# Graphite digestion robot

**Who needs it and why**
- Laboratories that dissolve soil, food and metal samples in hot acid before elemental analysis. Today a technician stands over open acid for hours.
- We sell through dealers, who install the machine and repair it on site.

**What it does**
- Doses acids into a batch of open tubes, mixes them, heats them in a graphite block, takes them out of the heat and makes them up to volume, all unattended.

**Targets**
- 42 tubes of 50 mL working volume; up to 3.5 kg of liquid in all.
- Five acids and water, from bottles with 3.2 mm lines and 1/4-28 fittings.
- Dosing at 4 mL/s or faster, within 1% at 2 mL.
- Mixing at 250 rpm or more, with nothing spilt.
- Block at up to 230 °C, reached within 30 minutes.
- Final volume within 0.5 mL.
- Whatever places the liquid carries 0.5 kg and survives a hand leaning on its outer end with 100 N.

**Where it works**
- In a fume hood 1,200 mm wide and 1,200 mm high inside, moving parts included. Footprint within 800 × 600 mm, without plugs and hoses.
- In acid fumes all day. A leak must not reach the electrics.
- 230 V, 2,250 W at most.
- EN 61010-1, with parts 2-010 and 2-081.

**Handling and service**
- No single load over 40 kg when it is carried in.
- Heating and mixing must also work alone, for laboratories that dose by hand.
- Dealers change any circuit board, relay or power supply with hand tools.

**Volume, cost and maker**
- 120 a year; works cost €9,000 at most.
- The maker is a sheet-metal and machining shop. There is no money for moulds or casting patterns, and the shop cannot cut graphite.

**Design reasoning**

## What the brief asks of the machine

The 42 tubes stand in a 6 × 7 array at 42 mm pitch, so the outer tubes are 210 × 252 mm apart. Three loads matter:

- **Lifted:** about 14 kg. Acid is 3.5 kg, tubes 2.6, rack plates and shaker frame about 4, lift plate and shaker motor about 3.5.
- **Shaken:** about 10 kg of that.
- **Leaning hand:** 100 N at 510 mm from the arm's first axis. With the arm's own weight that is about 70 N m.

The 40 kg carrying limit and the demand that heating works alone give two units: a digestion unit on the right, and a pump tower 174 mm wide on the left. Two bars screw them together. On the left the bars' pads stand 64 mm outside the tower's feet. On its feet alone the parted tower would tip at an estimated 4° with its arm pointing left, and EN 61010-1 asks for 10°. Its centre of gravity, by estimate, lies 90 mm inside the pads and 360 mm up: arctan (90 / 360) = 14°.

## Choices that shape the layout

| Question | Chosen | Rejected, and why |
|---|---|---|
| Getting tubes out of the heat | Rack rises 50 mm | A sinking block would flex 230 V leads and open the seal round the block |
| Placing liquid | Two-link arm with upright axes | A gantry needs about 310 × 250 mm of travel, with rails and belts over open acid |
| Metering | Six syringe pumps | One shared syringe must be rinsed between acids; peristaltic hose wears, and its dose drifts |
| Driving four lift screws | One motor, one belt | Four motors need three more motors and drivers, which add cost against the €9,000 |

## Reaching 42 tubes and a waste cup

The links are 250 and 260 mm, with the nozzle 32 mm further out: 542 mm of reach. The farthest tube is 483 mm away. The nearest, at 222 mm, bends the elbow to 132° of its 135°.

Nozzle, water jet and level sensor share one head. The nozzle's tip passes 6 mm over the tubes' mouths. The cup's rim stands 31 mm above that tip, so that a purge happens inside the cup; a 40 mm slide lifts the probes over the rim.

The arm is a 68 × 3 mm tube; 70 N m stresses it to 7 MPa (section modulus 9,540 mm³). The forearm is 15 mm thick, pocketed from below to a 3 mm skin and two 5 mm ribs. Its weakest section is 206 mm from the load: 20.6 N m / 530 mm³ = 39 MPa, with about 0.9 mm of sag.

## Mixing without spilling

Liquid in a 26 mm bore sloshes at √(1.84 × 9.81 / 0.013) = 37 rad/s, or 356 rpm. I limit the shaker to 300. At 50 mL, 45 mm of wall stands above the liquid.

Four cranks of 3 mm throw carry the frame. The shaking force is 10 kg × 31.4² × 0.003 = 30 N, and a counterweight takes about a quarter. The rack only rests on four cones, so a trapped finger bears its weight, not the lift's force. One post is set in by 8 mm, so the rack seats one way round only.

## What each axis needs and gets

| Axis | Needs | Motor and gearing give |
|---|---|---|
| Shoulder | 0.7 kg m² to 75°/s in 0.3 s: 3 N m | 0.4 × 102 × 0.65 = 26.5 N m, limited to 15 |
| Elbow | 0.14 kg m² to 90°/s in 0.3 s: 0.7 N m | 0.4 × 50 × 0.65 = 13 N m, limited to 10 |
| Probe slide | about 22 N, mostly seals (estimate) | 2π × 0.06 / 0.002 × 0.45 = 85 N, limited to 50 |
| Lift | 14 kg: 140 N | 2π × 0.9 / 0.002 × 0.25 = 700 N, limited to 600 |
| Shaker | 30 N × 3 mm = 0.09 N m, plus friction | 0.2 × 3 = 0.6 N m |
| Plunger | 12 bar on 83 mm², my allowance for the lines: 100 N | about 155 N after friction, limited to 150 |

Both arm joints use strain wave reducers with crossed roller bearings. The shoulder's is hollow, so six lines and four cables pass up its middle. No axis has a brake: the arm's axes are upright, and the Tr12 × 2 lift screws lock themselves at 3.3°.

## Heat below, acid above

The block comes machined and coated from a graphite works. Its brim roofs heater and lagging, and a hollow FKM ring seals it to the deck, so a spill stays on top where it can be wiped. The wells are 32 mm wide because a 30 mm PTFE tube grows to about 31 at 230 °C. The lowered tubes stand 44 mm deep in them.

Posts pass through the deck inside 5 mm rims, roofed by loose PTFE collars.

## Keeping fumes and leaks from the electrics

Each unit has a blower that draws room air through a 50 mm hose and keeps the inside under pressure. In the tower every fluid joint lies in front of a partition. Unions and valve fittings stand above a 160 mL tray with a leak sensor; the syringes, at the front, have a drip tray of their own. The lines to the head run unbroken in one sleeve; a funnel under the shoulder returns leaks from the joint and from the near half of the conduit to the tray. The conduit's far half drains into the head.

The stop button drops drives and heater, and releasing it starts nothing. A separate 250 °C cut-out guards the block.

## Materials and processes at 120 a year

| Family | Material | Process and what it asks |
|---|---|---|
| Hood, plinths, tower sides, door | 5052-H32 sheet | Laser and fold; corners stay open, with reliefs |
| Base, lift and rack plates | 6061-T6 plate | Laser; bearing seats in the first two milled afterwards |
| Arm housings, sockets, ring | 6061-T6 | Turned; the housings' seats bored after welding |
| Posts | Titanium grade 2 | Turned |
| Tubes, probes, joint seals | PTFE | Turned |
| Cup, trays, head cover | PP | Milled, routed or turned |
| Pump carriages | Acetal | Milled |
| Heater box | 304 sheet | Laser and fold |

Outer aluminium parts have a fluoropolymer coat, stoved below 200 °C to keep the temper. Motors, reducers, screws, belts, valves, syringes, sensors and heater are bought. No made part needs a mould or pattern.

## Building and servicing

The base plate takes the lift, then the heater, pillars, plinth and hood. The tower is built separately and screwed on through the hood's open top, before the deck closes it. The arm comes last.

The digestion unit's electrics are screwed on from the front, behind a panel with two screws. The tower's boards lie behind a hatch in its left side, but for the lamp board in the door. Each pump bank comes out forwards, with its leads hanging in loops.

## Check against the brief

- **42 tubes, 50 mL:** met; a tube holds 74 mL to the brim.
- **3.5 kg of liquid:** met; the lift needs 140 N and may use 600.
- **Five acids and water, given fittings:** met, with six pumps, 3.2 mm lines and 1/4-28 unions.
- **4 mL/s:** to be tested up to 2.5 mL, missed above. 60 mm/s × 83 mm² = 5 mL/s, if the motors keep enough force at that speed with thick acids. Doses over 2.5 mL pause to refill the syringe, and average less than 4. To keep 4 there, each syringe must hold the whole dose, with a stronger and finer drive to match: up to what dose do you need it?
- **1% at 2 mL:** to be tested. One motor step is 1.7 µL against 20 allowed.
- **250 rpm, no spill:** 300 rpm available; spilling to be tested.
- **230 °C in 30 minutes:** to be tested. 4.95 kg × 1 kJ/kg K × 210 K / 2 kW is 9 minutes before losses.
- **Volume within 0.5 mL:** to be tested. That is 0.9 mm of level; the sensor resolves 0.1, but air 10 K warmer shifts its echo over 180 mm by 3 mm, and 50 mL of water grows by 0.8 mL from 20 to 60 °C. A reference echo and a cooling time, 6 mm above the hot block, have to be worked out.
- **0.5 kg, and 100 N on the arm:** to be tested. Tube and forearm bear it by the sums above; welds, screws and the reducers' bearings are still to be proved.
- **Footprint:** met, 769 × 500 mm with the bars' ends.
- **Hood:** met in width: 835 mm while purging, and about 1,100 with the arm swung fully out to the left. In height the conduit reaches about 940 mm, and an estimated 1,020 with the elbow folded; to be tested.
- **Acid fumes, leaks:** missed in the head and in front of the tower's partition, where fittings share one space with motors and switches; elsewhere to be tested. The electrics in both places must each be sealed against acid, and the head needs a drain; its outlet and the room for all this have to be worked out.
- **2,250 W:** to be tested; the heater leaves 250 W for the rest. The 24 V side may take 10 A, 240 W before the supply's losses, so the controller must stagger the drives.
- **EN 61010:** missed in guarding, otherwise to be tested. The parted tower stands up to an estimated 14°, against the 10° asked. Hot block and moving arm are open to hands; guards or warnings for them are still to be designed.
- **40 kg per load:** to be weighed. I expect 45 to 51 kg in all, the heavier unit about 30.
- **Heating and mixing alone:** to be tested. That unit has its own supply and controller, but no panel for its settings; by itself it would need a computer on its RS-485 socket. Units sold without a tower therefore come with a small bought operating panel, at some cost. It plugs in there by a 2 m cable, stands outside the fume hood, and sets temperature, time and speed. It isn't in the model yet. It may draw 5 W; the same feed gives the tower's blower 6 W.
- **Hand tools for electrics:** met in the digestion unit. In the tower to be tested, since the boards' screws don't face the hatch and need a short or angled driver.
- **€9,000:** not costed; a priced parts list must come before release. Folded sheet without tooling, stock steppers and the single lift drive serve it.

Weak spots, all still open:

- The parted tower tips if a hand leans on its arm while this points left: 100 N × 293 mm = 29 N m, against an estimated 19 holding it down. So the arm is parked on the right first, and needs a lock that holds it there.
- Base plate and deck give under the block's seal, which cuts its squeeze from 25% to an estimated 13–16%. FKM also ages fast above about 200 °C. The groove's depth must be reworked, and the ring's life at 230 °C proved or FFKM taken.
- At full speed the loaded rack tips the lift with an estimated 5.5 N m, against 8.2 holding it down. A run with full tubes must confirm both.
- With the elbow bent the other way past 85° the probes can meet the tower; only the controller prevents it. The elbow's hard stop must move to 85° on that side.

To the buyer: the model that follows doesn't yet have the sealed electrics, the head's drain, the guards or warnings, the reference echo, the cures for the weak spots above, the operating panel or syringes for larger doses. The first five hold up its release, the panel that of units sold alone, and the syringes hold it up too until you name the dose.

design.py (build123d, millimetres) builds the pieces and their assembly, and ends with product, the parts list, where each made piece names the folder of its shop programs. Part 1 of 4:

FILE: design.py
"""Graphite digestion robot: a pump tower with a SCARA dosing arm, beside a heated block with a rack that lifts and shakes."""

import functools
import math

from build123d import *


UP, DOWN, RIGHT, LEFT, BACK, FRONT = (0, 0, 1), (0, 0, -1), (1, 0, 0), (-1, 0, 0), (0, 1, 0), (0, -1, 0)
MIDDLE = [(0, 0)]
CUT = Mode.SUBTRACT


def four(x, y, about=(0, 0)):
    return [(about[0] + i * x, about[1] + j * y) for i, j in ((1, -1), (1, 1), (-1, 1), (-1, -1))]


def polar(r, *angles, about=(0, 0)):
    return [(about[0] + r * math.cos(math.radians(a)), about[1] + r * math.sin(math.radians(a))) for a in angles]


def ring(r, count, first=0, about=(0, 0)):
    return polar(r, *[first + k * 360 / count for k in range(count)], about=about)


# Metric threads: coarse pitch and clearance hole
THREAD = {2.5: 0.45, 3: 0.5, 4: 0.7, 5: 0.8, 6: 1, 8: 1.25}
CLEAR = {2.5: 2.9, 3: 3.4, 4: 4.5, 5: 5.5, 6: 6.6}
CLINCH = {3: 4.2, 4: 5.4}  # holes for self-clinching nuts and standoffs
SUNK_HEAD = 2.24  # ISO 10642 head, in diameters
SKIN, PANEL = 1.5, 2  # covers, and sheets that carry parts
NEMA11, NEMA17, NEMA23 = 11.5, 15.5, 23.57  # half the hole square of each motor face
SWITCH_LENGTH, LONG_SWITCH, SWITCH_PITCH, SWITCH_GAP = 16, 30, 0.5, 0.5  # M4 inductive switches, set by their thread and locked by a nut
BEARING_BORE, BEARING_D, BEARING_SEAT, BEARING_W, BEARING_LIP = 8, 22, 21.99, 7, 18  # 608

# Plinths and feet
PLINTH_Z, KINK_Z, FLARE_RISE, FLARE_ANGLE, SILL_Z = 17, 61, 15, 25, 77
FOOT_W, FOOT_D, FOOT_BLEND, PAD_T, FOOT_SCREW_Z = 26, 30, 13, 2, 8
LEG_D = 14
STRAP_Y, STRAP_SCREWS, STRAP_TIE, STRAP_PADS, STRAP_W = (-71, 119), (-326, -186), -139, (-390, -40), 25  # on the left pads the parted tower stands up to 14 degrees, on its feet only to 4
STRAP_LEGS, STRAP_TIES = [(x, y) for y in STRAP_Y for x in STRAP_SCREWS], [(STRAP_TIE, y) for y in STRAP_Y]
PLINTH_EARTH, CELL_LINK = (150, -215), (-204, 38)  # from the middle of the tube array: (x, y) on the floor and (x, z) on the rear wall

# Digestion unit: x and y from the middle of the tube array, z from the bench
CELL_X, CELL_Y = 81, 24
CELL = Pos(CELL_X, CELL_Y)
WELL_PITCH, COLUMNS, ROWS = 42, 6, 7
WELLS = [((i - (COLUMNS - 1) / 2) * WELL_PITCH, (j - (ROWS - 1) / 2) * WELL_PITCH) for j in range(ROWS) for i in range(COLUMNS)]
HOOD_X, HOOD_Y, PLINTH_INSET = (-252.5, 263), (-256, 194), 7
HOOD_OPENING = [((-236, 246), (-172, 158)), ((-222, 226), (-238, 182))]  # under the deck
FRONT_X, FRONT_RETURN, FRONT_SILL = (HOOD_X[0] + SKIN + 0.2, HOOD_X[1] + SKIN), 24, 12  # the front panel's flanges: the left one inside the hood, the right one outside
FRONT_FIXINGS, FRONT_EARTH = [(HOOD_Y[0] + 14, z) for z in (105, 225)], (HOOD_Y[0] + 14, 165)  # (y, z): pins on the left, screws on the right
DECK_Z, DECK_TOP, DECK_X, DECK_Y, DECK_TAB, DECK_OPENING = 248, 254, 269, (-264, 200), (-260, -246), (268, 310)
BASE_FEET = [(243, -234), (243, 172), (-239, 172), (-239, -189)]
BASE_Z, BASE_TOP, BASE_X, BASE_Y = 52, 62, (-250, 253), (-246, 184)
BASE_WINDOWS = [(-66, 66, -70, 70), (-136, 136, 88, 170), (-150, 136, -152, -88), (-215, -45, -234, -186), (45, 215, -234, -186),
                (-238, -202, 5, 150), (-238, -202, -140, -62), (202, 240, -20, 150), (102, 142, -70, 70), (-142, -102, -70, 70)]

# Heating block
BLOCK, BLOCK_Z, BLOCK_TOP, BRIM, BRIM_Z = (254, 296), 190, 245, (300, 342), 237
WELL_D, WELL_DEPTH, WELL_LEAD = 32, 45, 2  # a tube grows to 31 at 230 C
GASKET, GASKET_R, GASKET_D, GROOVE_W, GROOVE_DEPTH = (280, 322), 14, 8, 10.5, 3  # the deck squeezes the seal by a quarter
HEATER_Z, LAGGING, BOX_T = 185, 10, 0.6
BOX_FLOOR = HEATER_Z - 2 * LAGGING
GROOVE_OUT = GROOVE_W - GASKET_D / 2
TIE_RODS = four(2 * WELL_PITCH, 1.5 * WELL_PITCH)
BLOCK_PROBE, HEATER_PROBE, CUT_OUT, HEATER_POSTS = (0, 21), (-42, -21), (-84, -21), (0, -52)
HEATER_WAYS = [(BLOCK_PROBE, 12), (HEATER_PROBE, 12), (CUT_OUT, 20), (HEATER_POSTS, 28)]

# Lift, drawn raised
LIFT_STROKE = 50
LIFT_Z, LIFT_TOP, LIFT_PLATE, LIFT_OPENING, LIFT_EAR = 122, 132, (392, 312), (300, 232), (257, 64)  # the ear sinks into the plinth's flare
DRIVE_X = 172
LIFT_SCREWS, GUIDES, LIFT_MOTOR = four(DRIVE_X, 70), [(DRIVE_X, 0), (-DRIVE_X, 0)], (0, -211)
LIFT_LEAD, LIFT_TEETH, LIFT_BELT_Z, BELT_PITCH, BELT_W, TAKE_UP = 2, 36, 36, 3, 9, 6
NUT_SCREW_R, BUSH_SCREW_R, CUP_SCREW_R, CUP_DEPTH = 13.5, 16, 17.5, 10
SEAT_DEPTH = 2 * BEARING_W - CUP_DEPTH
CUP_RECESS, CUP_SUNK = 45, 4  # the cups lie sunk in the base plate, which keeps the pulleys off the plinth's floor
LIFT_CUP_Z = BASE_Z + CUP_SUNK
GUIDE_D, GUIDE_Z, GUIDE_TOP = 12, 59, 147
LIMIT_X, LIMIT_Y = -204, -30
LIMIT_SCREWS = [(LIMIT_X - 18, LIMIT_Y + dy) for dy in (-12, 12)]
LIMIT_Z = (LIFT_Z + 5, LIFT_Z + 5 - LIFT_STROKE)

# Shaker, parked over the wells
SHAKER_RPM = 300  # the servo's own limit: under the 356 at which the tubes slosh; the loaded rack tips the lift with 5.5 N m, and its weight holds it with 8.2
THROW, CRANKS, SHAKER_MOTOR, SHAKER_TEETH, SHAKER_BELT_Z = 3, four(DRIVE_X, 136), (228, -62), (48, 16), 102
SHAKER_Z, SHAKER_TOP, SHAKER_BAR, SHAKER_LENGTH, SHAKER_SIDES = 146, 156, 36, 464, (120, 144)
CRANK_PINS = [(x + THROW, y) for x, y in CRANKS]
WEB_D, WEB_Z, WEB_TOP, WEIGHT_R = 18, LIFT_TOP + 1, SHAKER_Z - 1, 50
FLAG_D, FLAG_Z, FLAG_SEAT, INDEX_R = 4, 138.5, 6, 30  # the switch sees the flag only within 6 degrees of park, where the rack is 0.3 off the wells
INDEX_SWITCH = polar(INDEX_R, 0, about=CRANKS[3])[0]

# Posts, carrier, rack and tubes
POST_X, POST_Y, POST_D, POST_PIN, COLLAR_D, COLLAR_H = 219, 136, 13, 8, 46, 8
POST_SEAT, POST_TIP, POST_KEY = 16, 3, 8  # the cones catch a rack that is set down 6 aside
POSTS = [(x, y - POST_KEY * (x < 0 < y)) for x, y in four(POST_X, POST_Y)]  # the left rear one is set in, so that the rack seats one way round only
POST_HOLES = [(x - THROW, y) for x, y in POSTS]  # on the middle of the orbit
RIM_BORE, RIM_SEAT, RIM_D, RIM_H = POST_D + 2 * THROW + 2, 24, 26, 5  # under the collars
CARRIER_Z, CARRIER_TOP, CARRIER, CARRIER_OPENING, WING = 317, 325, (306, 324), (254, 294), (462, 40)
RACK_Z, RACK_TOP, RACK = 353, 361, (298, 320)
RACK_LEGS, RACK_HOLE = four(141, 149), 31
GUIDE_PLATE, GUIDE_PLATE_Z = (296, 312), CARRIER_Z - PANEL
HANDLE_X, HANDLE_T, HANDLE_L, HANDLE_H, HANDLE_FOOT = 142, 12, 160, 35, 20
HANDLE_SCREW = (HANDLE_L - HANDLE_FOOT) / 2
TUBE_D, TUBE_BORE, TUBE_L, TUBE_RIM, TUBE_Z = 30, 26, 143, 35, 251

# Electrics of the digestion unit, as (x, z) on the shield and the hood's rear wall, and as (y, z) on its right wall
SHIELD_Y, SHIELD_X, SHIELD_TOP, MOTOR_NOTCH = -190, (-226, 165), 243, (60, 58)
SHIELD_SCREWS = [(x, SHIELD_Y + 11) for x in (-200, -45, 120)]
SUPPLY, HEATER_RELAY, SSR, RELAY, TERMINALS = (-28, 209), (-45, 148), (-110, 148), (-65, 100), (122, 212)
EARTHS = [(152, 184), (-205, 110)]
SUPPLY_SIZE, SUPPLY_EARS = (220, 62, 31), four(105, 22)
PAIR = 24  # half the distance between the two screws of each unit on the shield
CELL_BOARD, CELL_BOARD_AT = (130, 100), (97, 127)
INLET, HOOD_EARTH, DECK_EARTH = (182, 200), (185, 146), (196, -212)  # the last as (x, y) under the deck
STOP_BUTTON, RESET_BUTTON = (-169, 210), (-210, 210)
INLET_BODY, INLET_DEPTH, STOP_DEPTH, RESET_DEPTH = (34, 62), 42, 36, 24
INLET_SCREW, STANDOFF_H, DRIP_HOOD, STUD_FLANGE = 23, 8, (68, 90, 28), 0.8

# Clean air. Each unit has a spigot at the back for a 50 mm hose that ends outside the fume hood, and a blower that keeps it under pressure with about 17 m3/h
CELL_AIR, TOWER_AIR = (-184, 203), (-263, 278)  # (x, z)
SPIGOT_D, SPIGOT_L, DUCT_D, DUCT_WALL = 50, 18, 46, 1.5
BLOWER_D, BLOWER_T, BLOWER_EARS = 75, 30, [(-31, -31), (31, 31)]

# Tower
TOWER_X, TOWER_Y, TOWER_CORNER = (-346, -172), (-250, 246), (-180, -232)
FLOOR_TOP, TOP_Z, ROOF_Z, ROOF_TOP = 83, 484, 492, 495
TOWER_PLINTH = [(-339, -222), (-315, -243), (-190, -243), (-172, -225), (-172, 239), (-339, 239)]
TOWER_FEET = [(-186, -165), (-186, 224), (-326, 224), (-326, -207)]
UPRIGHT, UPRIGHT_X, UPRIGHT_Y, UPRIGHT_HOLES = 14, (-337.5, -188), (-209, 237), (110, 290, 455)
UPRIGHTS = [(x, y) for y in UPRIGHT_Y for x in UPRIGHT_X]
PANEL_Y = UPRIGHT_Y[0] - UPRIGHT / 2 - PANEL
BACK_Y = UPRIGHT_Y[1] - UPRIGHT / 2 - PANEL
SIDE_Y = (PANEL_Y - SKIN, UPRIGHT_Y[1] + UPRIGHT / 2 + SKIN)
PARTITION_Y = -45
PARTITION_SCREWS = [(x, PARTITION_Y + 11) for x in (-315, -203)]
ROOF_SCREWS = [(x, y) for y in (-185, 212) for x in (-330, -188)]
DOOR_X, DOOR_Z, DOOR_DEPTH, WINDOW, WINDOW_Z = (-346, -180), (84, 491), 28, (115, 358), 289
PUMP_X = sum(DOOR_X) / 2
LAMPS, LAMP_Z, LAMP_BOARD, LAMP_SCREWS = [16 * k for k in range(-2, 3)], 97, (110, 18), (-50, 50)
PANE, PANE_T, PANE_Z = (130, 371), 3, 292
HINGE, HINGE_Z, HINGE_H, HINGE_REACH = (-350, -221), (478, 130), 25, {1: 23, -1: 21}
LEAD_CLIP = (-325, WINDOW_Z)
CUP, CUP_WALL, CUP_Y, CUP_Z, CUP_SCREW, DRAIN_Z = (57, 108, 56), 2.5, -70, 375, 46, 387.5
STRIP_T, STRIP_Y, STRIP_Z = 4, (-216, 224), (256.5, 274.5)
TRAY, TRAY_Z, TRAY_SCREW = (128, 26, 10), 107.5, 57
LEAK_X, LEAK_Y, LEAK_H, LEAK_GRIP = (-343, -175), (-200, PARTITION_Y - 2), 10, 10
LEAK_SENSOR, LEAK_SENSOR_D, LEAK_SENSOR_L = (-246, -85), 12, 40  # under the tray's sump
HATCHES, HATCH_LAP = {"wet": ((-183, -103), (162, 448)), "dry": ((-20, 204), (112, 464))}, 14  # (ys, zs) in the left side

# Pump banks: x from the middle pump, y from the pump panel's face, z from the bank's zero
BANK_Z, PUMP_PITCH = (121, 300), 45
PUMPS = [k * PUMP_PITCH for k in (-1, 0, 1)]
BANK_W, BANK_T, BANK_SPAN = 132, 4, (-3, 163)
VALVE_Z, VALVE_D, SYRINGE_Y, PIN_Z, PUMP_STROKE = 131, 26, -15, 34, 30
SHELF_Z, SHELF_T, SHELF_D, SCREW_Y, ROD_X, PUMP_LEAD = (13, 77), 8, 46, 24, 16.5, 4
SHELF_SCREWS, BANK_SCREWS = (-54, -22.5, 22.5, 54), [(x, z) for z in (2, 157) for x in (-50, 50)]
VALVE_SCREWS = [(dx, VALVE_Z + 13) for dx in (-15, 15)]
CARRIAGE, CARRIAGE_Y, PUMP_NUT_R, PUMP_SWITCH_Y = (43, 32, 24), 7, 8, 4.2
PIN_D, PIN_FLANGE, PIN_STUD, RELIEF = 8, 16, 11.5, 1.5
PUMP_SWITCH_Z = PIN_Z - PIN_FLANGE / 2 - 1 - SWITCH_GAP  # it sees the pin's flange just before the lower stop
CARRIAGE_Z = PIN_Z - CARRIAGE[2] / 2
PORTS = {"inlet": -9, "outlet": 9}
WAY_Z, WAY_OPENING, WAYS = 136, (136, 16), {"motor": -15, "valve": 0, "switch": 15}  # for the leads behind each pump

# Electrics and fittings of the tower, as (x, z) on the partition and the back, and as (y, z) on the left side
PUMP_BOARD, PUMP_BOARD_Z = (140, 95), 62
MAIN_BOARD, MAIN_BOARD_AT = (120, 90), (PUMP_X, 375)
DRIVERS, DRIVER_SCREW = [(PUMP_X + dx, 183) for dx in (-32, 32)], 39
TOWER_LINK, AERIAL = (-230, 110), (-215, 462)
BULKHEADS, DRAIN_PORT = [(-80, 160 + 24 * k) for k in range(6)], (-80, 340)
SLEEVE_D, SLEEVE_Z, SLEEVE_BEND, SLEEVE_TOP = 16, 290, 56, 403

# Arm: each link along its own x, z from the bench
SHOULDER, UPPER_ARM, FOREARM = (-246, 115), 250, 260
SHOULDER_ANGLE, ELBOW_ANGLE, SHOULDER_MIDDLE, SHOULDER_SWING, ELBOW_SWING = -51, 79, -45, 90, 135
AT_SHOULDER = Pos(*SHOULDER)
ON_UPPER = AT_SHOULDER * Rot(0, 0, SHOULDER_ANGLE)
AT_ELBOW = ON_UPPER * Pos(UPPER_ARM, 0) * Rot(0, 0, 180)
ON_FORE = ON_UPPER * Pos(UPPER_ARM, 0) * Rot(0, 0, ELBOW_ANGLE)
AT_HEAD = ON_FORE * Pos(FOREARM, 0)
RING_D, FORE_Z, FORE_TOP, FORE_W = 124, 504, 519, 56
HOUSING_D, HOUSING_COLLAR, HOUSING_Z, HOUSING_TOP, CAP_D, CAP_Z, CAP_TOP = 93, 98, 520, 664, 104, 654, 674
SHOULDER_COLLAR, ELBOW_COLLAR = 545, 553  # heights to which the collars reach
ARM_Z, ARM_D, NECK_D, SOCKET_D, SOCKET_COLLAR, SOCKET_END = 604, 68, 72, 80, 56, 82
HOUSING_BORE, SOCKET_SEAT, TUBE_SEAT, TUBE_SCREW, ARM_WALL = 86, 28, 58, 70, 3
TRACK_D, TRACK_TOP, SEAL_D, SEAL_T, SEAL_LIP, SEALS = 80, 531, 90, 3, 0.6, 3
SHOULDER_PILOT, ELBOW_PILOT, MOTOR_PILOT, PILOT_DEPTH = 45.05, 38.02, 22.02, 3.5  # the seats of the reducers and the elbow's motor, bored in line after welding
SHOULDER_WEB, ELBOW_WEB, REDUCER_Z, OUTPUT_Z = (537, 549), (553, 567), 490, 524
RING_SCREWS, FLANGE_SCREWS, SPLINE_SCREWS = ring(52, 4, 45), ring(37, 6, 15), ring(27, 6, 30)
ELBOW_SCREWS, HUB_SCREWS, HUB_SUNK, HUB_DOWEL = ring(32.5, 6, 30), ring(11.5, 6), 6, (25, 0)
# Hard stops, 1.5 degrees past each range: a pin, or a screw's head on a sleeve, runs in a milled way (width, radius, ends) and meets the lug that is left, which the home switch also sees
SHOULDER_STOP_R, ELBOW_STOP_R, LUG_D, SHOULDER_LUG, ELBOW_LUG = 36.5, 32.5, 78, 536, 541
SHOULDER_WAY = (8, SHOULDER_STOP_R, [SHOULDER_MIDDLE + 180 + s * SHOULDER_SWING for s in (-1, 1)])
ELBOW_WAY = (16, ELBOW_STOP_R, [s * (ELBOW_SWING - 6.5) for s in (-1, 1)])
SHOULDER_PIN, SHOULDER_SWITCH = polar(SHOULDER_STOP_R, 180, 180 + 70)
ELBOW_PIN, ELBOW_SWITCH = polar(ELBOW_STOP_R, 180, 180 - 60)
SHOULDER_MOTOR, SHOULDER_TEETH, SHOULDER_BELT_Z, MOTOR_PLATE_Z, MOTOR_PLATE_T = (0, -80.5), (40, 20), 476, 459, 3
MOTOR_POSTS = four(31, 20, SHOULDER_MOTOR)
GUIDE_TUBE, GUIDE_FLANGE, GUIDE_TUBE_Z = (18, 16), 22, 455
FUNNEL_D, FUNNEL_WALL, FUNNEL_FLANGE, FUNNEL_Z, FUNNEL_CONE, FUNNEL_TOP = 84, 3, 110, (446, 450), 420, GUIDE_TUBE_Z + 3
FUNNEL_NECK, FUNNEL_BORE, FUNNEL_POSTS = 14.4, 11, polar(49, 0, 180)  # the neck is tight in the 16 x 14 sleeve
CAP_SCREWS = (150, 210)  # angles of the set screws, on the side away from the arm
CONDUIT_D, GLAND_D, GLAND_H, GLAND_BORE = 18, 24, 8, 14
SHOULDER_GLAND, HEAD_GLAND = polar(37, 240)[0], (20, 0)
CONDUIT_TOP, CONDUIT_RISE = 928, 232  # a half ellipse
CONDUIT_STOPS = ((45, "upper arm"), (135, "forearm"))

# Head, with the probes drawn down
HEAD_D, HEAD_SEAM, HEAD_TOP, TIP_Z, JET_Z = 99, 638, 653, 400, 440
SOUND_D, NOZZLE_D, JET_D, NOZZLE, JET = 18, 12, 8, (32, 0), polar(18.5, 34)[0]
HEAD_BORE, HEAD_LIP, HEAD_SCREWS, HEAD_CAP_SCREWS, HEAD_CAP_SCREW_Z = 90, 83, ring(45, 3, 60), (20, 140), 633
PROBE_STROKE, PROBE_LEAD, PROBE_Z, PROBE_TOP, BRIDGE_T = 40, 2, 521, 541, 8  # lifts the probes over the cup's rim
BRIDGE_Z, HEAD_Z, FITTING_Z = PROBE_TOP + PROBE_STROKE + 1, FORE_TOP + 1, PROBE_TOP + 8
PROBE_ROD_Z = BRIDGE_Z + BRIDGE_T - 80
PROBE_SCREW, PROBE_RODS, PROBE_SWITCH = (-24, 0), [(-18, -28), (-18, 28)], (-24, 19)
PROBE_NUT_R, WIPER_D, WIPER_TOP = 8, 22, 516
LIP_W, LIP_T = 2, 0.3  # the head seal's lips
PROBE_GUIDE, PROBE_SLOT = 6.1, 1.5
LINE_D, LINE_RING, FERRULE_RING = 3.2, 2.75, 3.3
PROBE_NUT_SCREWS = polar(PROBE_NUT_R, 90, 270, about=PROBE_SCREW)


# ---------------------------------------------------------------- features


def facing(point, way=UP):
    """A place whose z points along way."""
    return Plane(origin=point, z_dir=way).location


def on(spots, z, way=UP):
    return [Pos(x, y, z) * (Rot() if way == UP else Rot(180, 0, 0)) for x, y in spots]


def on_wall(spots, y, way=FRONT):
    """Places at (x, z) on an upright wall."""
    return [Pos(x, y, z) * Rot(90 if way == FRONT else -90, 0, 0) for x, z in spots]


def on_side(spots, x, way=LEFT):
    """Places at (y, z) on a side wall."""
    return [Pos(x, y, z) * Rot(0, -90 if way == LEFT else 90, 0) for y, z in spots]


def radial(r, z, *angles):
    return [Rot(0, 0, a) * Pos(r, 0, z) * Rot(0, 90, 0) for a in angles]


def disc(d, z0, z1, spots=MIDDLE, mode=Mode.ADD):
    with Locations(*on(spots, (z0 + z1) / 2)):
        Cylinder(d / 2, z1 - z0, mode=mode)


def slab(xs, ys, zs, mode=Mode.ADD):
    with Locations(tuple(sum(v) / 2 for v in (xs, ys, zs))):
        Box(*[abs(v[1] - v[0]) for v in (xs, ys, zs)], mode=mode)


def turned(*points, mode=Mode.ADD):
    """Revolves the outline (diameter, z) about Z; a third number rounds that corner."""
    with BuildSketch(Plane.XZ) as section:
        Polygon(*[(p[0] / 2, p[1]) for p in points], align=None)
        for d, z, r in (p for p in points if len(p) == 3):
            fillet(section.vertices().sort_by_distance((d / 2, z))[0], r)
    revolve(section.sketch, Axis.Z, mode=mode)


def hole(places, *steps):
    """Cuts a hole of (diameter, depth) steps into the face at each place."""
    with BuildPart() as cutter:
        turned((0, 0), *[(d, -depth) for d, depth in steps], *([(0, -steps[-1][1])] if steps[-1][0] else []))
    with Locations(*places):
        add(cutter.part, mode=CUT)


def drill(places, d, depth):
    hole(places, (d, 0), (d, depth))


def tap(places, m, depth):
    """A blind thread; the tap drill goes three pitches deeper."""
    core, end = m - THREAD[m], depth + 3 * THREAD[m]
    hole(places, (m, 0), (m, depth), (core, depth), (core, end), (0, end + 0.3 * core))


def countersink(places, m, depth):
    hole(places, (SUNK_HEAD * m, 0), (CLEAR[m], (SUNK_HEAD * m - CLEAR[m]) / 2), (CLEAR[m], depth))


def counterbore(places, d, sunk, bore, depth):
    hole(places, (d, 0), (d, sunk), (bore, sunk), (bore, depth))


def seat(places, d, sunk, bore, depth):
    """A bearing or pilot seat with its lead-in, and the hole through its shoulder."""
    hole(places, (d + 0.6, 0), (d, 0.3), (d, sunk), *([(bore, sunk), (bore, depth)] if bore else []))


def window(xs, ys, r, mode=CUT):
    with Locations((sum(xs) / 2, sum(ys) / 2)):
        RectangleRounded(xs[1] - xs[0], ys[1] - ys[0], r, mode=mode)


def opening(place, size, r, depth):
    """A rounded window into the face at place."""
    with BuildSketch(Plane(place)) as outline:
        RectangleRounded(*size, r)
    extrude(outline.sketch, -depth, mode=CUT)


def belt_line(wheels, more=0):
    """The outline round wheels (centre, radius), listed anticlockwise."""
    runs = []
    for (a, ra), (b, rb) in zip(wheels, wheels[1:] + wheels[:1]):
        out = math.degrees(math.atan2(b[1] - a[1], b[0] - a[0]) - math.acos((ra - rb) / math.dist(a, b)))
        runs.append((out, polar(ra + more, out, about=a)[0], polar(rb + more, out, about=b)[0]))
    with BuildSketch() as outline:
        with BuildLine():
            for (before, _, start), (after, end, onward), (centre, r) in zip(runs[-1:] + runs, runs, wheels):
                ThreePointArc(start, polar(r + more, before + (after - before) % 360 / 2, about=centre)[0], end)
                Line(end, onward)
        make_face()
    return outline.sketch


def pan(corners, up, t, walls, flared=()):
    """A sheet of thickness t inside the outline corners. Side i is folded toward up by walls[i] (0: a cut edge), at an inner radius of t; flared sides lean out again at the top."""
    corners, up, relief, gap = [Vector(c) for c in corners], Vector(up), max(t / 2, 0.5) if len(corners) == 4 else 1.5 * t, 0.15
    count, centre = len(corners), sum(corners, Vector()) / len(corners)
    along = [(corners[(i + 1) % count] - c).normalized() for i, c in enumerate(corners)]
    out = [u.cross(up) * math.copysign(1, u.cross(up).dot(c - centre)) for u, c in zip(along, corners)]
    lean = math.radians(FLARE_ANGLE)

    def corner(i, shift):
        i, j = i % count, (i - 1) % count
        return corners[i] + along[j] * (shift(i) / along[j].dot(out[i])) + along[i] * (shift(j) / along[i].dot(out[j]))

    def ends(i, shift, spare):
        return [(corner(i + k, shift) - corners[i]).dot(along[i]) + way * spare * bool(walls[(i - way) % count]) for k, way in ((0, 1), (1, -1))]

    def flat(points, way):
        extrude(Face(Wire.make_polygon(points)), t, dir=way)

    def bend(spot, span, centre, first, turn):
        arcs = [[spot(span[0], *p) for p in polar(r, first, first + turn / 2, first + turn, about=centre)] for r in (t, 2 * t)]
        edges = [*[Edge.make_three_point_arc(*a) for a in arcs], *[Edge.make_line(arcs[0][k], arcs[1][k]) for k in (0, 2)]]
        extrude(Face(Wire(edges)), span[1] - span[0], dir=spot(1, 0, 0) - spot(0, 0, 0))

    floor = lambda k: -2 * t * bool(walls[k])
    flat([corner(i, floor) for i in range(count)], up)
    for i in (i for i in range(count) if walls[i]):
        spot = lambda s, n, h: corners[i] + along[i] * s + out[i] * n + up * h
        bend(spot, ends(i, floor, relief), (-2 * t, 2 * t), -90, 90)
        span, top = ends(i, lambda k: -t * bool(walls[k]), gap), walls[i] - (FLARE_RISE + t * math.tan(lean / 2)) * (i in flared)
        flat([spot(span[0], 0, 2 * t), spot(span[1], 0, 2 * t), spot(span[1], 0, top), spot(span[0], 0, top)], -out[i])
        if i in flared:
            bend(spot, span, (t, top), 180, -FLARE_ANGLE)
            root, tip = polar(t, 180 - FLARE_ANGLE, about=(t, top))[0], (FLARE_RISE * math.tan(lean), walls[i])
            wide = ends(i, lambda k: (tip[0] * (k in flared) - t) * bool(walls[k]), gap)
            flat([spot(span[0], *root), spot(span[1], *root), spot(wide[1], *tip), spot(wide[0], *tip)], up * math.sin(lean) - out[i] * math.cos(lean))


def level(xs, ys, z):
    """Corners of a level sheet: its sides run front, right, rear, left."""
    return [(xs[0], ys[0], z), (xs[1], ys[0], z), (xs[1], ys[1], z), (xs[0], ys[1], z)]


def upright(xs, y, zs):
    """Corners of a sheet that faces the front: its sides run bottom, right, top, left."""
    return [(x, y, z) for x, z, _ in level(xs, zs, 0)]


def both(size, about=0):
    return (about - size / 2, about + size / 2)


def board_holes(size, about=(0, 0)):
    return four(size[0] / 2 - 5, size[1] / 2 - 5, about)


def pair(at, half, tall=False):
    return [(at[0] + s * half * (not tall), at[1] + s * half * tall) for s in (-1, 1)]


def blower_places():
    """The one on the shield blows to the right, the one on the tower's back upward."""
    return [on_wall([CELL_AIR], SHIELD_Y)[0], on_wall([TOWER_AIR], BACK_Y)[0] * Rot(0, 0, 90)]


def blower_screws(k, z=0, way=UP):
    return [blower_places()[k] * p for p in on(BLOWER_EARS, z, way)]


def stop_way(width, r, ends, top):
    with BuildSketch(Plane.XY.offset(TRACK_TOP)) as way:
        SlotArc(Edge.make_three_point_arc(*polar(r, ends[0], sum(ends) / 2, ends[1])), width)
    extrude(way.sketch, top - TRACK_TOP, mode=CUT)


def spacer(d, bore, length):
    with BuildPart() as part:
        turned((bore, 0), (d - 0.6, 0), (d, 0.3), (d, length - 0.3), (d - 0.6, length), (bore, length))
    return part.part


# ---------------------------------------------------------------- plinths


def make_base_plinth():
    xs, ys = (HOOD_X[0], HOOD_X[1] - PLINTH_INSET), (HOOD_Y[0] + PLINTH_INSET, HOOD_Y[1] - PLINTH_INSET)
    with BuildPart() as part:
        pan(level(xs, ys, PLINTH_Z), UP, SKIN, [KINK_Z + FLARE_RISE - PLINTH_Z] * 4, flared=(0, 1, 2))
        drill(on(BASE_FEET, PLINTH_Z, DOWN), CLEAR[6], SKIN)
        drill(on([(x - CELL_X, y - CELL_Y) for x, y in STRAP_TIES], PLINTH_Z, DOWN), 6.4, SKIN)  # for the link screws
        drill(on([PLINTH_EARTH], PLINTH_Z, DOWN), 4, SKIN)  # flush stud, masked from the coat
        drill(on_wall([CELL_LINK], ys[1], BACK), 16.3, SKIN)
        for k in range(-3, 4):  # air outlets
            opening(on([(k * 16, 130)], PLINTH_Z, DOWN)[0], (6, 60), 2, SKIN)
    return part.part


def make_tower_plinth():
    with BuildPart() as part:
        pan([(x, y, PLINTH_Z) for x, y in TOWER_PLINTH], UP, SKIN, [KINK_Z + FLARE_RISE - PLINTH_Z] * 6, flared=(0, 1, 2, 4, 5))
        drill(on(TOWER_FEET, PLINTH_Z, DOWN), CLEAR[6], SKIN)
        drill(on(STRAP_LEGS, PLINTH_Z, DOWN), CLEAR[6], SKIN)
        for k in range(-2, 3):  # air outlets
            opening(on([(PUMP_X + k * 16, 40)], PLINTH_Z, DOWN)[0], (6, 60), 2, SKIN)
    return part.part


def make_foot():
    with BuildPart() as part:
        with BuildSketch(Plane.XZ):
            with BuildLine():
                heel, toe, knee = (FOOT_W / 2, PAD_T), (FOOT_W / 2 + FOOT_BLEND, PLINTH_Z - 1), (FOOT_W / 2, PLINTH_Z - 1 - FOOT_BLEND)
                Polyline(toe, (toe[0], PLINTH_Z), (-FOOT_W / 2, PLINTH_Z), (-FOOT_W / 2, PAD_T), heel, knee)
                RadiusArc(knee, toe, FOOT_BLEND)
            make_face()
        extrude(amount=FOOT_D / 2, both=True)
        counterbore(on(MIDDLE, PAD_T, DOWN), 11, FOOT_SCREW_Z - PAD_T, CLEAR[6], PLINTH_Z)
    return part.part


def make_base_leg():
    return spacer(LEG_D, 8, BASE_Z - PLINTH_Z - SKIN)


def make_tower_leg():
    return spacer(LEG_D, 8, SILL_Z - PLINTH_Z - SKIN)


def make_link_strap():
    """Bolted to the tower's floor, and screwed to the digestion unit from inside; both its ends stand on the bench, so the tower bears its arm when the two are parted."""
    with BuildPart() as part:
        slab((STRAP_PADS[0] - STRAP_W / 2, STRAP_PADS[1] + STRAP_W / 2), both(STRAP_W), (PAD_T, PLINTH_Z))
        fillet(part.edges().filter_by(Axis.Z), 3)
        counterbore(on([(x, 0) for x in STRAP_SCREWS], PAD_T, DOWN), 11, FOOT_SCREW_Z - PAD_T, CLEAR[6], PLINTH_Z)
        drill(on([(STRAP_TIE, 0)], PLINTH_Z), 6, PLINTH_Z)
    return part.part


# ---------------------------------------------------------------- digestion unit


def make_base_plate():
    """Carries block and lift between its four feet, and holds the block's seal up against the deck."""
    t = BASE_TOP - BASE_Z
    with BuildPart() as part:
        with BuildSketch(Plane.XY.offset(BASE_Z)):
            window(BASE_X, BASE_Y, 4, Mode.ADD)
            for x0, x1, y0, y1 in BASE_WINDOWS:
                window((x0, x1), (y0, y1), 8)
            add(belt_line([(CRANKS[0], 27), (SHAKER_MOTOR, 12)]), mode=CUT)  # the shaker's belt sinks through here
            with Locations(LIFT_MOTOR):  # NEMA 23 face, slotted to tension the belt
                SlotCenterToCenter(TAKE_UP, 38.5, rotation=90, mode=CUT)
                with Locations(*four(NEMA23, NEMA23)):
                    SlotCenterToCenter(TAKE_UP, CLEAR[4], rotation=90, mode=CUT)
        extrude(amount=t)
        drill(on(LIFT_SCREWS, BASE_Z, DOWN), CUP_RECESS, CUP_SUNK)
        seat(on(LIFT_SCREWS, LIFT_CUP_Z, DOWN), BEARING_SEAT, SEAT_DEPTH, BEARING_LIP, t)
        seat(on(GUIDES, BASE_TOP), GUIDE_D, BASE_TOP - GUIDE_Z, CLEAR[5], t)
        drill(on([p for s in LIFT_SCREWS for p in ring(CUP_SCREW_R, 3, 90, s)], BASE_TOP), 3, t)
        drill(on(SHIELD_SCREWS + LIMIT_SCREWS, BASE_TOP), 4, t)
        drill(on(BASE_FEET + TIE_RODS, BASE_TOP), CLEAR[6], t)
    return part.part


def make_bearing_cup():
    with BuildPart() as part:
        turned((BEARING_SEAT + 0.6, 0), (43.4, 0), (44, -0.3), (44, -4), (28, -4), (28, -CUP_DEPTH - 1.5), (27, -CUP_DEPTH - 2),
               (BEARING_LIP, -CUP_DEPTH - 2), (BEARING_LIP, -CUP_DEPTH), (BEARING_SEAT, -CUP_DEPTH), (BEARING_SEAT, -0.3))
        drill(on(ring(CUP_SCREW_R, 3, 90), 0), CLEAR[3], 4)
    return part.part


def make_bearing_spacer():
    return spacer(12, 8.2, 4)


def make_lift_buffer():
    return spacer(20, GUIDE_D + 0.2, LIFT_Z - 6 - LIFT_STROKE - BASE_TOP)


def make_limit_bracket():
    with BuildPart() as part:
        pan([(LIMIT_X, y, z) for y, z, _ in level(both(40, LIMIT_Y), (BASE_TOP, LIMIT_Z[0] + 10), 0)], LEFT, PANEL, [27, 0, 0, 0])
        drill(on(LIMIT_SCREWS, BASE_TOP, DOWN), CLEAR[4], PANEL)
        drill(on_side([(LIMIT_Y, z) for z in LIMIT_Z], LIMIT_X, RIGHT), 4, PANEL)
    return part.part


def make_lift_plate():
    t = LIFT_TOP - LIFT_Z
    with BuildPart() as part:
        with BuildSketch(Plane.XY.offset(LIFT_Z)) as outline:
            Rectangle(*LIFT_PLATE)
            with Locations((LIFT_EAR[0] / 2, SHAKER_MOTOR[1])):
                Rectangle(LIFT_EAR[0], LIFT_EAR[1] + 2 * TAKE_UP)
            fillet(outline.vertices(), 4)
            RectangleRounded(*LIFT_OPENING, 10, mode=CUT)
            with Locations(SHAKER_MOTOR):  # 57 mm motor face, slotted to tension the belt
                SlotCenterToCenter(TAKE_UP, 38.5, rotation=90, mode=CUT)
                with Locations(*four(NEMA23, NEMA23)):
                    SlotCenterToCenter(TAKE_UP, CLEAR[4], rotation=90, mode=CUT)
        extrude(amount=t)
        seat(on(CRANKS[1:], LIFT_TOP), BEARING_SEAT, BEARING_W, BEARING_LIP, t)
        seat(on(CRANKS[:1], LIFT_Z, DOWN), BEARING_SEAT, SEAT_DEPTH, BEARING_LIP, t)
        drill(on(ring(CUP_SCREW_R, 3, 90, CRANKS[0]), LIFT_TOP), 3, t)
        drill(on(LIFT_SCREWS, LIFT_TOP), 18.5, t)
        drill(on([p for s in LIFT_SCREWS for p in ring(NUT_SCREW_R, 4, 45, s)], LIFT_TOP), CLEAR[4], t)
        drill(on(GUIDES, LIFT_TOP), 21.3, t)
        drill(on([p for s in GUIDES for p in ring(BUSH_SCREW_R, 4, 45, s)] + [INDEX_SWITCH], LIFT_TOP), 4, t)
    return part.part


def crank_pin():
    """The eccentric end of a crank, tapped for the screw that keeps its bearing on."""
    top = SHAKER_Z + BEARING_W - 0.2
    with BuildPart() as pin:
        turned((0, WEB_TOP), (11, WEB_TOP), (11, SHAKER_Z), (BEARING_BORE, SHAKER_Z), (BEARING_BORE, top - 0.3), (BEARING_BORE - 0.6, top), (0, top))
    with Locations((THROW, 0)):
        add(pin.part)
    tap(on([(THROW, 0)], top), 5, 7.5)


def crank_journal(end, shoulder):
    turned((0, end), (BEARING_BORE - 0.6, end), (BEARING_BORE, end + 0.3), (BEARING_BORE, shoulder), (12, shoulder), (12, WEB_Z),
           (WEB_D - 0.65, WEB_Z), (WEB_D - 0.05, WEB_Z + 0.3), (WEB_D - 0.05, WEB_TOP), (0, WEB_TOP))


def make_idler_crank():
    end = LIFT_TOP - BEARING_W + 0.2
    with BuildPart() as part:
        crank_journal(end, LIFT_TOP)
        crank_pin()
        tap(on(MIDDLE, end, DOWN), 5, 7.5)
        hole(radial(WEB_D / 2, FLAG_Z, 0), (FLAG_D, 0), (FLAG_D, FLAG_SEAT + 1), (0, FLAG_SEAT + 1 + 0.3 * FLAG_D))  # one of the three carries the index flag
    return part.part


def make_drive_crank():
    end = SHAKER_BELT_Z - 13
    with BuildPart() as part:
        crank_journal(end, LIFT_Z + SEAT_DEPTH)
        crank_pin()
        slab((BEARING_BORE / 2 - 0.5, 10), (-10, 10), (end, end + 8), CUT)  # flats for the set screws of pulley and counterweight
        slab((WEB_D / 2 - 0.5, 10), (-10, 10), (WEB_Z + 2, WEB_TOP - 2), CUT)
    return part.part


def make_counterweight():
    """Balances a quarter of the loaded rack; the feet's friction is seven times the 25 N that are left at full speed."""
    with BuildPart() as part:
        with BuildSketch(Plane.XY.offset(WEB_Z)) as outline:
            Circle(WEIGHT_R)
            Rectangle(WEIGHT_R, 2 * WEIGHT_R, align=(Align.MIN, Align.CENTER), mode=CUT)
            Rectangle(32, 32)
            fillet(outline.vertices().filter_by(lambda v: v.X > -1), 4)
        extrude(amount=WEB_TOP - WEB_Z)
        drill(on(MIDDLE, WEB_TOP), WEB_D, WEB_TOP - WEB_Z)
        drill(radial(16, (WEB_Z + WEB_TOP) / 2, 0), 5, 10)
    return part.part


def make_shaker_frame():
    t = SHAKER_TOP - SHAKER_Z
    with BuildPart() as part:
        with BuildSketch(Plane.XY.offset(SHAKER_Z)) as outline:
            with Locations(*pair((0, 0), POST_Y, tall=True)):
                Rectangle(SHAKER_LENGTH, SHAKER_BAR)
            with Locations(*pair((0, 0), sum(SHAKER_SIDES) / 2)):
                Rectangle(SHAKER_SIDES[1] - SHAKER_SIDES[0], 2 * POST_Y)
            fillet(outline.vertices(), 6)
        extrude(amount=t)
        seat(on(CRANK_PINS, SHAKER_Z, DOWN), BEARING_SEAT, BEARING_W, BEARING_LIP, t)
        countersink(on(POSTS, SHAKER_Z, DOWN), 6, t)
    return part.part


def make_post():
    """The carrier only lies on its cone, which leaves no play; so a finger under the sinking rack bears 95 N at most, not the lift's force."""
    cone, length = lambda d: CARRIER_Z - SHAKER_TOP + (POST_SEAT - d) / 2, CARRIER_TOP - SHAKER_TOP
    with BuildPart() as part:
        turned((0, 0), (POST_D - 1, 0), (POST_D, 0.5), (POST_D, cone(POST_D)), (POST_PIN, cone(POST_PIN)), (POST_PIN, length - (POST_PIN - POST_TIP) / 2), (POST_TIP, length), (0, length))
        tap(on(MIDDLE, 0, DOWN), 6, 14)
    return part.part


def make_post_rim():
    """Pressed into the deck on sealing compound; it stands higher than a puddle can on the coat, which is 4.4."""
    with BuildPart() as part:
        turned((RIM_BORE, DECK_Z), (RIM_SEAT - 0.8, DECK_Z), (RIM_SEAT + 0.04, DECK_Z + 0.5), (RIM_SEAT + 0.04, DECK_TOP), (RIM_D, DECK_TOP),
               (RIM_D, DECK_TOP + RIM_H - 0.5), (RIM_D - 1, DECK_TOP + RIM_H), (RIM_BORE, DECK_TOP + RIM_H))
    return part.part


def make_collar():
    """Lies loose on the deck, roofs the rim of the post's hole, and follows its post round the orbit."""
    recess, roof = RIM_D + 2 * THROW + 2, RIM_H + 0.5
    with BuildPart() as part:
        turned((recess, 0), (COLLAR_D, 0), (COLLAR_D, COLLAR_H, 4), (POST_D + 0.8, COLLAR_H), (POST_D + 0.2, COLLAR_H - 0.3), (POST_D + 0.2, roof), (recess, roof))
    return part.part


def make_heater_box():
    xs, ys = (both(size + 4 * LAGGING + 2) for size in BLOCK)
    with BuildPart() as part:
        pan(level(xs, ys, BOX_FLOOR - BOX_T), UP, BOX_T, [BRIM_Z - BOX_FLOOR] * 4)
        drill(on(TIE_RODS, BOX_FLOOR), CLEAR[6], BOX_T)
        for spot, d in HEATER_WAYS:
            drill(on([spot], BOX_FLOOR), d, BOX_T)
    return part.part


def make_pedestal_leg():
    return spacer(12, 8, BOX_FLOOR - BOX_T - BASE_TOP)


def unit_screws():
    return [p for at in (HEATER_RELAY, SSR, RELAY, TERMINALS) for p in pair(at, PAIR)] + [(SUPPLY[0] + x, SUPPLY[1] + z) for x, z in SUPPLY_EARS]


def make_shield():
    """The rear wall of the electrics' bay. All that it carries is screwed on from the front; the cold air comes in at its left end and leaves round its right."""
    with BuildPart() as part:
        pan(upright(SHIELD_X, SHIELD_Y, (BASE_TOP, SHIELD_TOP)), BACK, PANEL, [18, 0, 0, 0])
        slab(both(MOTOR_NOTCH[0], LIFT_MOTOR[0]), (SHIELD_Y, SHIELD_Y + 18), (BASE_TOP, BASE_TOP + MOTOR_NOTCH[1]), CUT)
        drill(on(SHIELD_SCREWS, BASE_TOP, DOWN), CLEAR[4], PANEL)
        drill(on_wall(unit_screws() + EARTHS, SHIELD_Y), CLINCH[4], PANEL)
        drill(on_wall(board_holes(CELL_BOARD, CELL_BOARD_AT), SHIELD_Y) + blower_screws(0), CLINCH[3], PANEL)
        drill(on_wall([CELL_AIR], SHIELD_Y), DUCT_D + 0.6, PANEL)
    return part.part


def make_hood():
    """One blank folded to a top and three walls. It stays on: the front panel opens the electrics, and with the deck off its open top lets a hand to the cut-out's button and the link screws."""
    front = HOOD_Y[0] + 2 * SKIN
    with BuildPart() as part:
        pan(level(HOOD_X, (front, HOOD_Y[1]), DECK_Z), DOWN, SKIN, [0] + [DECK_Z - SILL_Z] * 3)
        with BuildSketch(Plane.XY.offset(DECK_Z)) as hatch:
            for xs, ys in HOOD_OPENING:
                window(xs, ys, 6, Mode.ADD)
        extrude(hatch.sketch, -SKIN, mode=CUT)
        slab((HOOD_X[1] - SKIN, HOOD_X[1]), (front, HOOD_Y[0] + FRONT_SILL + 1), (SILL_Z, SILL_Z + 2 * SKIN), CUT)  # lets the front panel's sill slide by
        drill(on(BASE_FEET, DECK_Z), CLEAR[5], SKIN)
        drill(on_side(FRONT_FIXINGS, HOOD_X[0]), 4, SKIN)  # flush pins
        drill(on_side(FRONT_FIXINGS, HOOD_X[1], RIGHT), CLINCH[3], SKIN)
        opening(on_wall([INLET], HOOD_Y[1], BACK)[0], [size + 2 for size in INLET_BODY], 1.5, SKIN)  # IEC C20 inlet module
        drill(on_wall(pair(INLET, INLET_SCREW), HOOD_Y[1], BACK), CLINCH[3], SKIN)
        drill(on_wall([HOOD_EARTH], HOOD_Y[1], BACK), 4, SKIN)  # flush stud, masked from the coat
        drill(on_wall([CELL_AIR], HOOD_Y[1], BACK), DUCT_D + 0.4, SKIN)
        drill(on_side([STOP_BUTTON], HOOD_X[1], RIGHT), 22.3, SKIN)  # at the front corner, below the deck and the arm's sweep
        drill(on_side([RESET_BUTTON], HOOD_X[1], RIGHT), 16.3, SKIN)
    return part.part


def make_front_panel():
    """The door of the electrics: with the two screws in its right flange out, it slides to the right off its pins and comes forward."""
    with BuildPart() as part:
        pan(upright(FRONT_X, HOOD_Y[0], (SILL_Z, DECK_Z - 0.3)), BACK, SKIN, [FRONT_SILL, FRONT_RETURN, 0, FRONT_RETURN])
        slab((FRONT_X[0], FRONT_X[0] + 2 * SKIN), (HOOD_Y[0], HOOD_Y[0] + FRONT_RETURN), (DECK_Z - 2 * SKIN, DECK_Z), CUT)  # passes under the hood's top
        drill(on_side(FRONT_FIXINGS, FRONT_X[0]), 4.4, SKIN)
        drill(on_side(FRONT_FIXINGS, FRONT_X[1], RIGHT), CLEAR[3], SKIN)
        drill(on_side([FRONT_EARTH], FRONT_X[0]), 4, SKIN)  # flush stud, masked from the coat
    return part.part


def make_drip_hood():
    """Roofs the mains inlet and its plug against what runs off the deck; a weld along its top and sides seals and earths it to the hood."""
    wide, high, deep = DRIP_HOOD
    face = lambda spots: on_wall(spots, HOOD_Y[1])
    with BuildPart() as part:
        pan(upright(both(wide, INLET[0]), HOOD_Y[1], both(high, INLET[1])), BACK, SKIN, [0, deep, deep, deep])
        opening(face([INLET])[0], [size + 2 for size in INLET_BODY], 1.5, SKIN)
        drill(face(pair(INLET, INLET_SCREW)), CLEAR[3], SKIN)
    return part.part

def make_air_spigot():
    """For a 50 mm hose and its clip; TIG-welded to the wall."""
    bore = DUCT_D + 0.4
    with BuildPart() as part:
        turned((bore, 0), (SPIGOT_D, 0), (SPIGOT_D, SPIGOT_L - 1.5), (SPIGOT_D - 1.6, SPIGOT_L), (bore, SPIGOT_L))
    return part.part


def make_air_duct():
    """Takes the clean air past the block, from the spigot to the blower's eye."""
    with BuildPart() as part:
        with BuildSketch(Plane.XY.offset(SHIELD_Y - 2)):
            Circle(DUCT_D / 2)
            Circle(DUCT_D / 2 - DUCT_WALL, mode=CUT)
        extrude(amount=HOOD_Y[1] + SPIGOT_L - SHIELD_Y)
    return part.part


def make_deck():
    """Its earth stud is welded on underneath, so that nothing pierces the wet face there; the stud and its land are masked from the coat."""
    t = DECK_TOP - DECK_Z
    with BuildPart() as part:
        with BuildSketch(Plane.XY.offset(DECK_Z)) as outline:
            Polygon((DECK_TAB[0], DECK_Y[0]), (DECK_X, DECK_Y[0]), (DECK_X, DECK_Y[1]), (HOOD_X[0], DECK_Y[1]), (HOOD_X[0], DECK_TAB[1]), DECK_TAB, align=None)
            fillet(outline.vertices(), 2)
            RectangleRounded(*DECK_OPENING, 3, mode=CUT)
        extrude(amount=t)
        drill(on(POST_HOLES, DECK_TOP), RIM_SEAT, t)
        countersink(on(BASE_FEET, DECK_TOP), 5, t)
    return part.part


def make_pillar():
    length = DECK_Z - SKIN - BASE_TOP
    with BuildPart() as part:
        turned((0, 0), (LEG_D - 1, 0), (LEG_D, 0.5), (LEG_D, length - 0.5), (LEG_D - 1, length), (0, length))
        tap(on(MIDDLE, 0, DOWN), 6, 14)
        tap(on(MIDDLE, length), 5, 14)
    return part.part


def make_carrier():
    t = CARRIER_TOP - CARRIER_Z
    with BuildPart() as part:
        with BuildSketch(Plane.XY.offset(CARRIER_Z)) as outline:
            Rectangle(*CARRIER)
            with Locations(*pair((0, 0), POST_Y - POST_KEY / 2, tall=True)):
                Rectangle(*WING)
            fillet(outline.vertices(), 4)
            RectangleRounded(*CARRIER_OPENING, 10, mode=CUT)
        extrude(amount=t)
        hole(on(POSTS, CARRIER_Z, DOWN), (POST_SEAT, 0), (POST_PIN + 0.5, (POST_SEAT - POST_PIN - 0.5) / 2), (POST_PIN + 0.5, t))
        drill(on(RACK_LEGS, CARRIER_TOP), CLEAR[5], t)  # screwed to the rack, it lifts off the posts with it
    return part.part


def make_guide_plate():
    """The tubes' second guide, under the carrier's opening: it keeps them upright while they are shaken."""
    with BuildPart() as part:
        with BuildSketch(Plane.XY.offset(GUIDE_PLATE_Z)):
            RectangleRounded(*GUIDE_PLATE, 6)
            with Locations(*WELLS):
                Circle(RACK_HOLE / 2, mode=CUT)
        extrude(amount=PANEL)
        drill(on(RACK_LEGS, CARRIER_Z), CLEAR[5], PANEL)
    return part.part


def make_rack_plate():
    t = RACK_TOP - RACK_Z
    with BuildPart() as part:
        with BuildSketch(Plane.XY.offset(RACK_Z)):
            RectangleRounded(*RACK, 6)
            with Locations(*WELLS):
                Circle(RACK_HOLE / 2, mode=CUT)
            with Locations((WELLS[0][0], RACK[1] / 2)):
                Circle(5, mode=CUT)  # marks the rear edge
        extrude(amount=t)
        drill(on(RACK_LEGS, RACK_TOP), 5, t)
        drill(on(four(HANDLE_X, HANDLE_SCREW), RACK_TOP), CLEAR[4], t)
    return part.part


def make_rack_leg():
    return spacer(LEG_D, CLEAR[5], RACK_Z - CARRIER_TOP)


def make_handle():
    """Coated aluminium, so that its screws keep their preload over the hot block."""
    with BuildPart() as part:
        with BuildSketch(Plane.YZ) as outline:
            Rectangle(HANDLE_L, HANDLE_H, align=(Align.CENTER, Align.MIN))
            Rectangle(HANDLE_L - 2 * HANDLE_FOOT, HANDLE_H - 12, align=(Align.CENTER, Align.MIN), mode=CUT)
            fillet(outline.vertices().filter_by(lambda v: v.Y > 1), 6)
        extrude(amount=HANDLE_T / 2, both=True)
        tap(on(pair((0, 0), HANDLE_SCREW, tall=True), 0, DOWN), 4, 14)
    return part.part


def make_tube():
    """Holds 55 mL with 35 mm to spare, and hangs by its rim. At the shaker's full speed the wave is 12 high, and 23 at most while it starts or stops."""
    rim = RACK_TOP - TUBE_Z
    with BuildPart() as part:
        turned((0, 0), (TUBE_D, 0, 2), (TUBE_D, rim), (TUBE_RIM, rim), (TUBE_RIM, rim + 3), (TUBE_D, rim + 3), (TUBE_D, TUBE_L - 0.5),
               (TUBE_D - 1, TUBE_L), (TUBE_BORE, TUBE_L), (TUBE_BORE, 4), (0, 4))
    return part.part


# ---------------------------------------------------------------- tower


def tower_outline(z):
    with BuildSketch(Plane.XY.offset(z)) as outline:
        Polygon((TOWER_X[0], TOWER_Y[0]), (TOWER_CORNER[0], TOWER_Y[0]), (TOWER_X[1], TOWER_CORNER[1]), (TOWER_X[1], TOWER_Y[1]), (TOWER_X[0], TOWER_Y[1]), align=None)
        fillet(outline.vertices(), 3)
    return outline.sketch


def make_tower_floor():
    t = FLOOR_TOP - SILL_Z
    with BuildPart() as part:
        extrude(tower_outline(SILL_Z), t)
        for y, length in ((42, 120), (176, 80)):
            opening(Pos(sum(STRAP_SCREWS) / 2, y, FLOOR_TOP), (112, length), 10, t)
        countersink(on(UPRIGHTS, SILL_Z, DOWN), 5, t)
        drill(on(TOWER_FEET + STRAP_LEGS, FLOOR_TOP), 6, t)
        drill(on(PARTITION_SCREWS, FLOOR_TOP), CLEAR[3], t)
        drill(on([LEAK_SENSOR], FLOOR_TOP), LEAK_SENSOR_D, t)  # M12 x 1
    return part.part


def make_upright():
    with BuildPart() as part:
        with BuildSketch(Plane.XY.offset(FLOOR_TOP)):
            RectangleRounded(UPRIGHT, UPRIGHT, 2)
        extrude(amount=TOP_Z - FLOOR_TOP)
        tap(on(MIDDLE, FLOOR_TOP, DOWN) + on(MIDDLE, TOP_Z), 5, 12)
        drill(on_wall([(0, z) for z in UPRIGHT_HOLES], -UPRIGHT / 2), 3, UPRIGHT)
    return part.part


def shoulder_holes(z, t):
    drill([AT_SHOULDER * p for p in on(MIDDLE, z)], 85, t)
    drill([AT_SHOULDER * p for p in on(RING_SCREWS, z)], CLEAR[5], t)


def make_top_plate():
    t = ROOF_Z - TOP_Z
    with BuildPart() as part:
        with BuildSketch(Plane.XY.offset(TOP_Z)):
            window((TOWER_X[0] + SKIN, TOWER_X[1] - SKIN), (SIDE_Y[0] + SKIN + PANEL, SIDE_Y[1] - SKIN), 3, Mode.ADD)
            for ys in ((-198, PARTITION_Y - 5), (172, 226)):
                window((-318, -200), ys, 10)
        extrude(amount=t)
        shoulder_holes(ROOF_Z, t)
        countersink(on(UPRIGHTS, ROOF_Z), 5, t)
        countersink(on(PARTITION_SCREWS, ROOF_Z), 3, t)
        drill(on(ROOF_SCREWS, ROOF_Z), 3, t)
        countersink([AT_SHOULDER * p for p in on(MOTOR_POSTS + FUNNEL_POSTS, ROOF_Z)], 4, t)
    return part.part


def make_roof():
    t = ROOF_TOP - ROOF_Z
    with BuildPart() as part:
        extrude(tower_outline(ROOF_Z), t)
        shoulder_holes(ROOF_TOP, t)
        countersink(on(ROOF_SCREWS, ROOF_TOP), 3, t)
    return part.part


def tower_side(k):
    way = (RIGHT, LEFT)[k]
    flange = abs(TOWER_X[k] - UPRIGHT_X[k]) + 6
    pan([(TOWER_X[k], y, z) for y, z, _ in level(SIDE_Y, (FLOOR_TOP + 0.3, ROOF_Z - 0.3), 0)], way, SKIN, [0, flange, 0, flange])
    screws = [(UPRIGHT_X[k], z) for z in UPRIGHT_HOLES]
    drill(on_wall(screws, SIDE_Y[0]) + on_wall(screws, SIDE_Y[1], BACK), CLEAR[3], SKIN)


def hinge_screws(way):
    return [(HINGE[1] + way * HINGE_REACH[way], z + dz) for z in HINGE_Z for dz in (-7, 1)]


def hatch_screws(*bays):
    return [(y, z) for ys, zs in (HATCHES[bay] for bay in bays) for y in (ys[0] - HATCH_LAP / 2, ys[1] + HATCH_LAP / 2) for z in (zs[0], sum(zs) / 2, zs[1])]


def make_left_side():
    """It stays on, with the door's hinges and the unions; each bay has a hatch in it, and the leak tray a slot."""
    with BuildPart() as part:
        tower_side(0)
        drill(on_side(hinge_screws(1) + hatch_screws(*HATCHES), TOWER_X[0]), CLINCH[3], SKIN)
        drill(on_side(BULKHEADS + [DRAIN_PORT], TOWER_X[0]), 10.3, SKIN)  # all in the wet bay
        with BuildSketch(Plane.YZ.offset(TOWER_X[0])) as hatches:
            for ys, zs in HATCHES.values():
                window(ys, zs, 8, Mode.ADD)
        extrude(hatches.sketch, SKIN, mode=CUT)
        slab((TOWER_X[0], TOWER_X[0] + SKIN), (LEAK_Y[0] - 1, LEAK_Y[1] + 1), (FLOOR_TOP, FLOOR_TOP + LEAK_H + 1), CUT)
    return part.part


def hatch_cover(bay):
    with BuildSketch(Plane.YZ.offset(TOWER_X[0])) as outline:
        window(*[(low - HATCH_LAP, high + HATCH_LAP) for low, high in HATCHES[bay]], 5, Mode.ADD)
    extrude(outline.sketch, -SKIN)
    drill(on_side(hatch_screws(bay), TOWER_X[0] - SKIN), CLEAR[3], SKIN)


def make_wet_cover():
    """Over the valves' fittings, the unions' nuts and the drain hose."""
    with BuildPart() as part:
        hatch_cover("wet")
    return part.part


def make_dry_cover():
    """Over the boards with their fuses, the drivers, the blower and the shoulder's belt."""
    with BuildPart() as part:
        hatch_cover("dry")
    return part.part


def make_right_side():
    with BuildPart() as part:
        tower_side(1)
        drill(on_side(pair((CUP_Y, CUP_Z + 40), CUP_SCREW), TOWER_X[1], RIGHT), CLEAR[4], SKIN)
        drill(on_side([(CUP_Y, DRAIN_Z)], TOWER_X[1], RIGHT), 18, SKIN)  # clears the drain barb and its weld
    return part.part


def make_splash_strip():
    """A ledge on the tower's wall; it sheds drips past the gap between the two units, on to the deck."""
    with BuildPart() as part:
        slab((TOWER_X[1], TOWER_X[1] + STRIP_T), STRIP_Y, STRIP_Z)
        fillet(part.edges().filter_by(Axis.X), 2)
    return part.part


def frame_screws():
    return [(x, z) for x in UPRIGHT_X for z in UPRIGHT_HOLES]


def tray_screws():
    return pair((PUMP_X, TRAY_Z + TRAY[2] / 2), TRAY_SCREW)


def make_pump_panel():
    face = lambda spots: on_wall(spots, PANEL_Y)
    with BuildPart() as part:
        slab((TOWER_X[0] + 3.2, TOWER_X[1] - 3.2), (PANEL_Y, PANEL_Y + PANEL), (FLOOR_TOP + 0.3, ROOF_Z - 0.3))
        for z in BANK_Z:
            opening(face([(PUMP_X, z + 78.5)])[0], (BANK_W + 1, 144), 1, PANEL)
            drill(face([(PUMP_X + x, z + dz) for x, dz in BANK_SCREWS]), CLINCH[3], PANEL)
        drill(face(frame_screws()), CLEAR[3], PANEL)
        drill(face(tray_screws()), CLINCH[3], PANEL)
        drill(face([(PUMP_X, LAMP_Z)]), 8, PANEL)  # the lamp cable's grommet
    return part.part
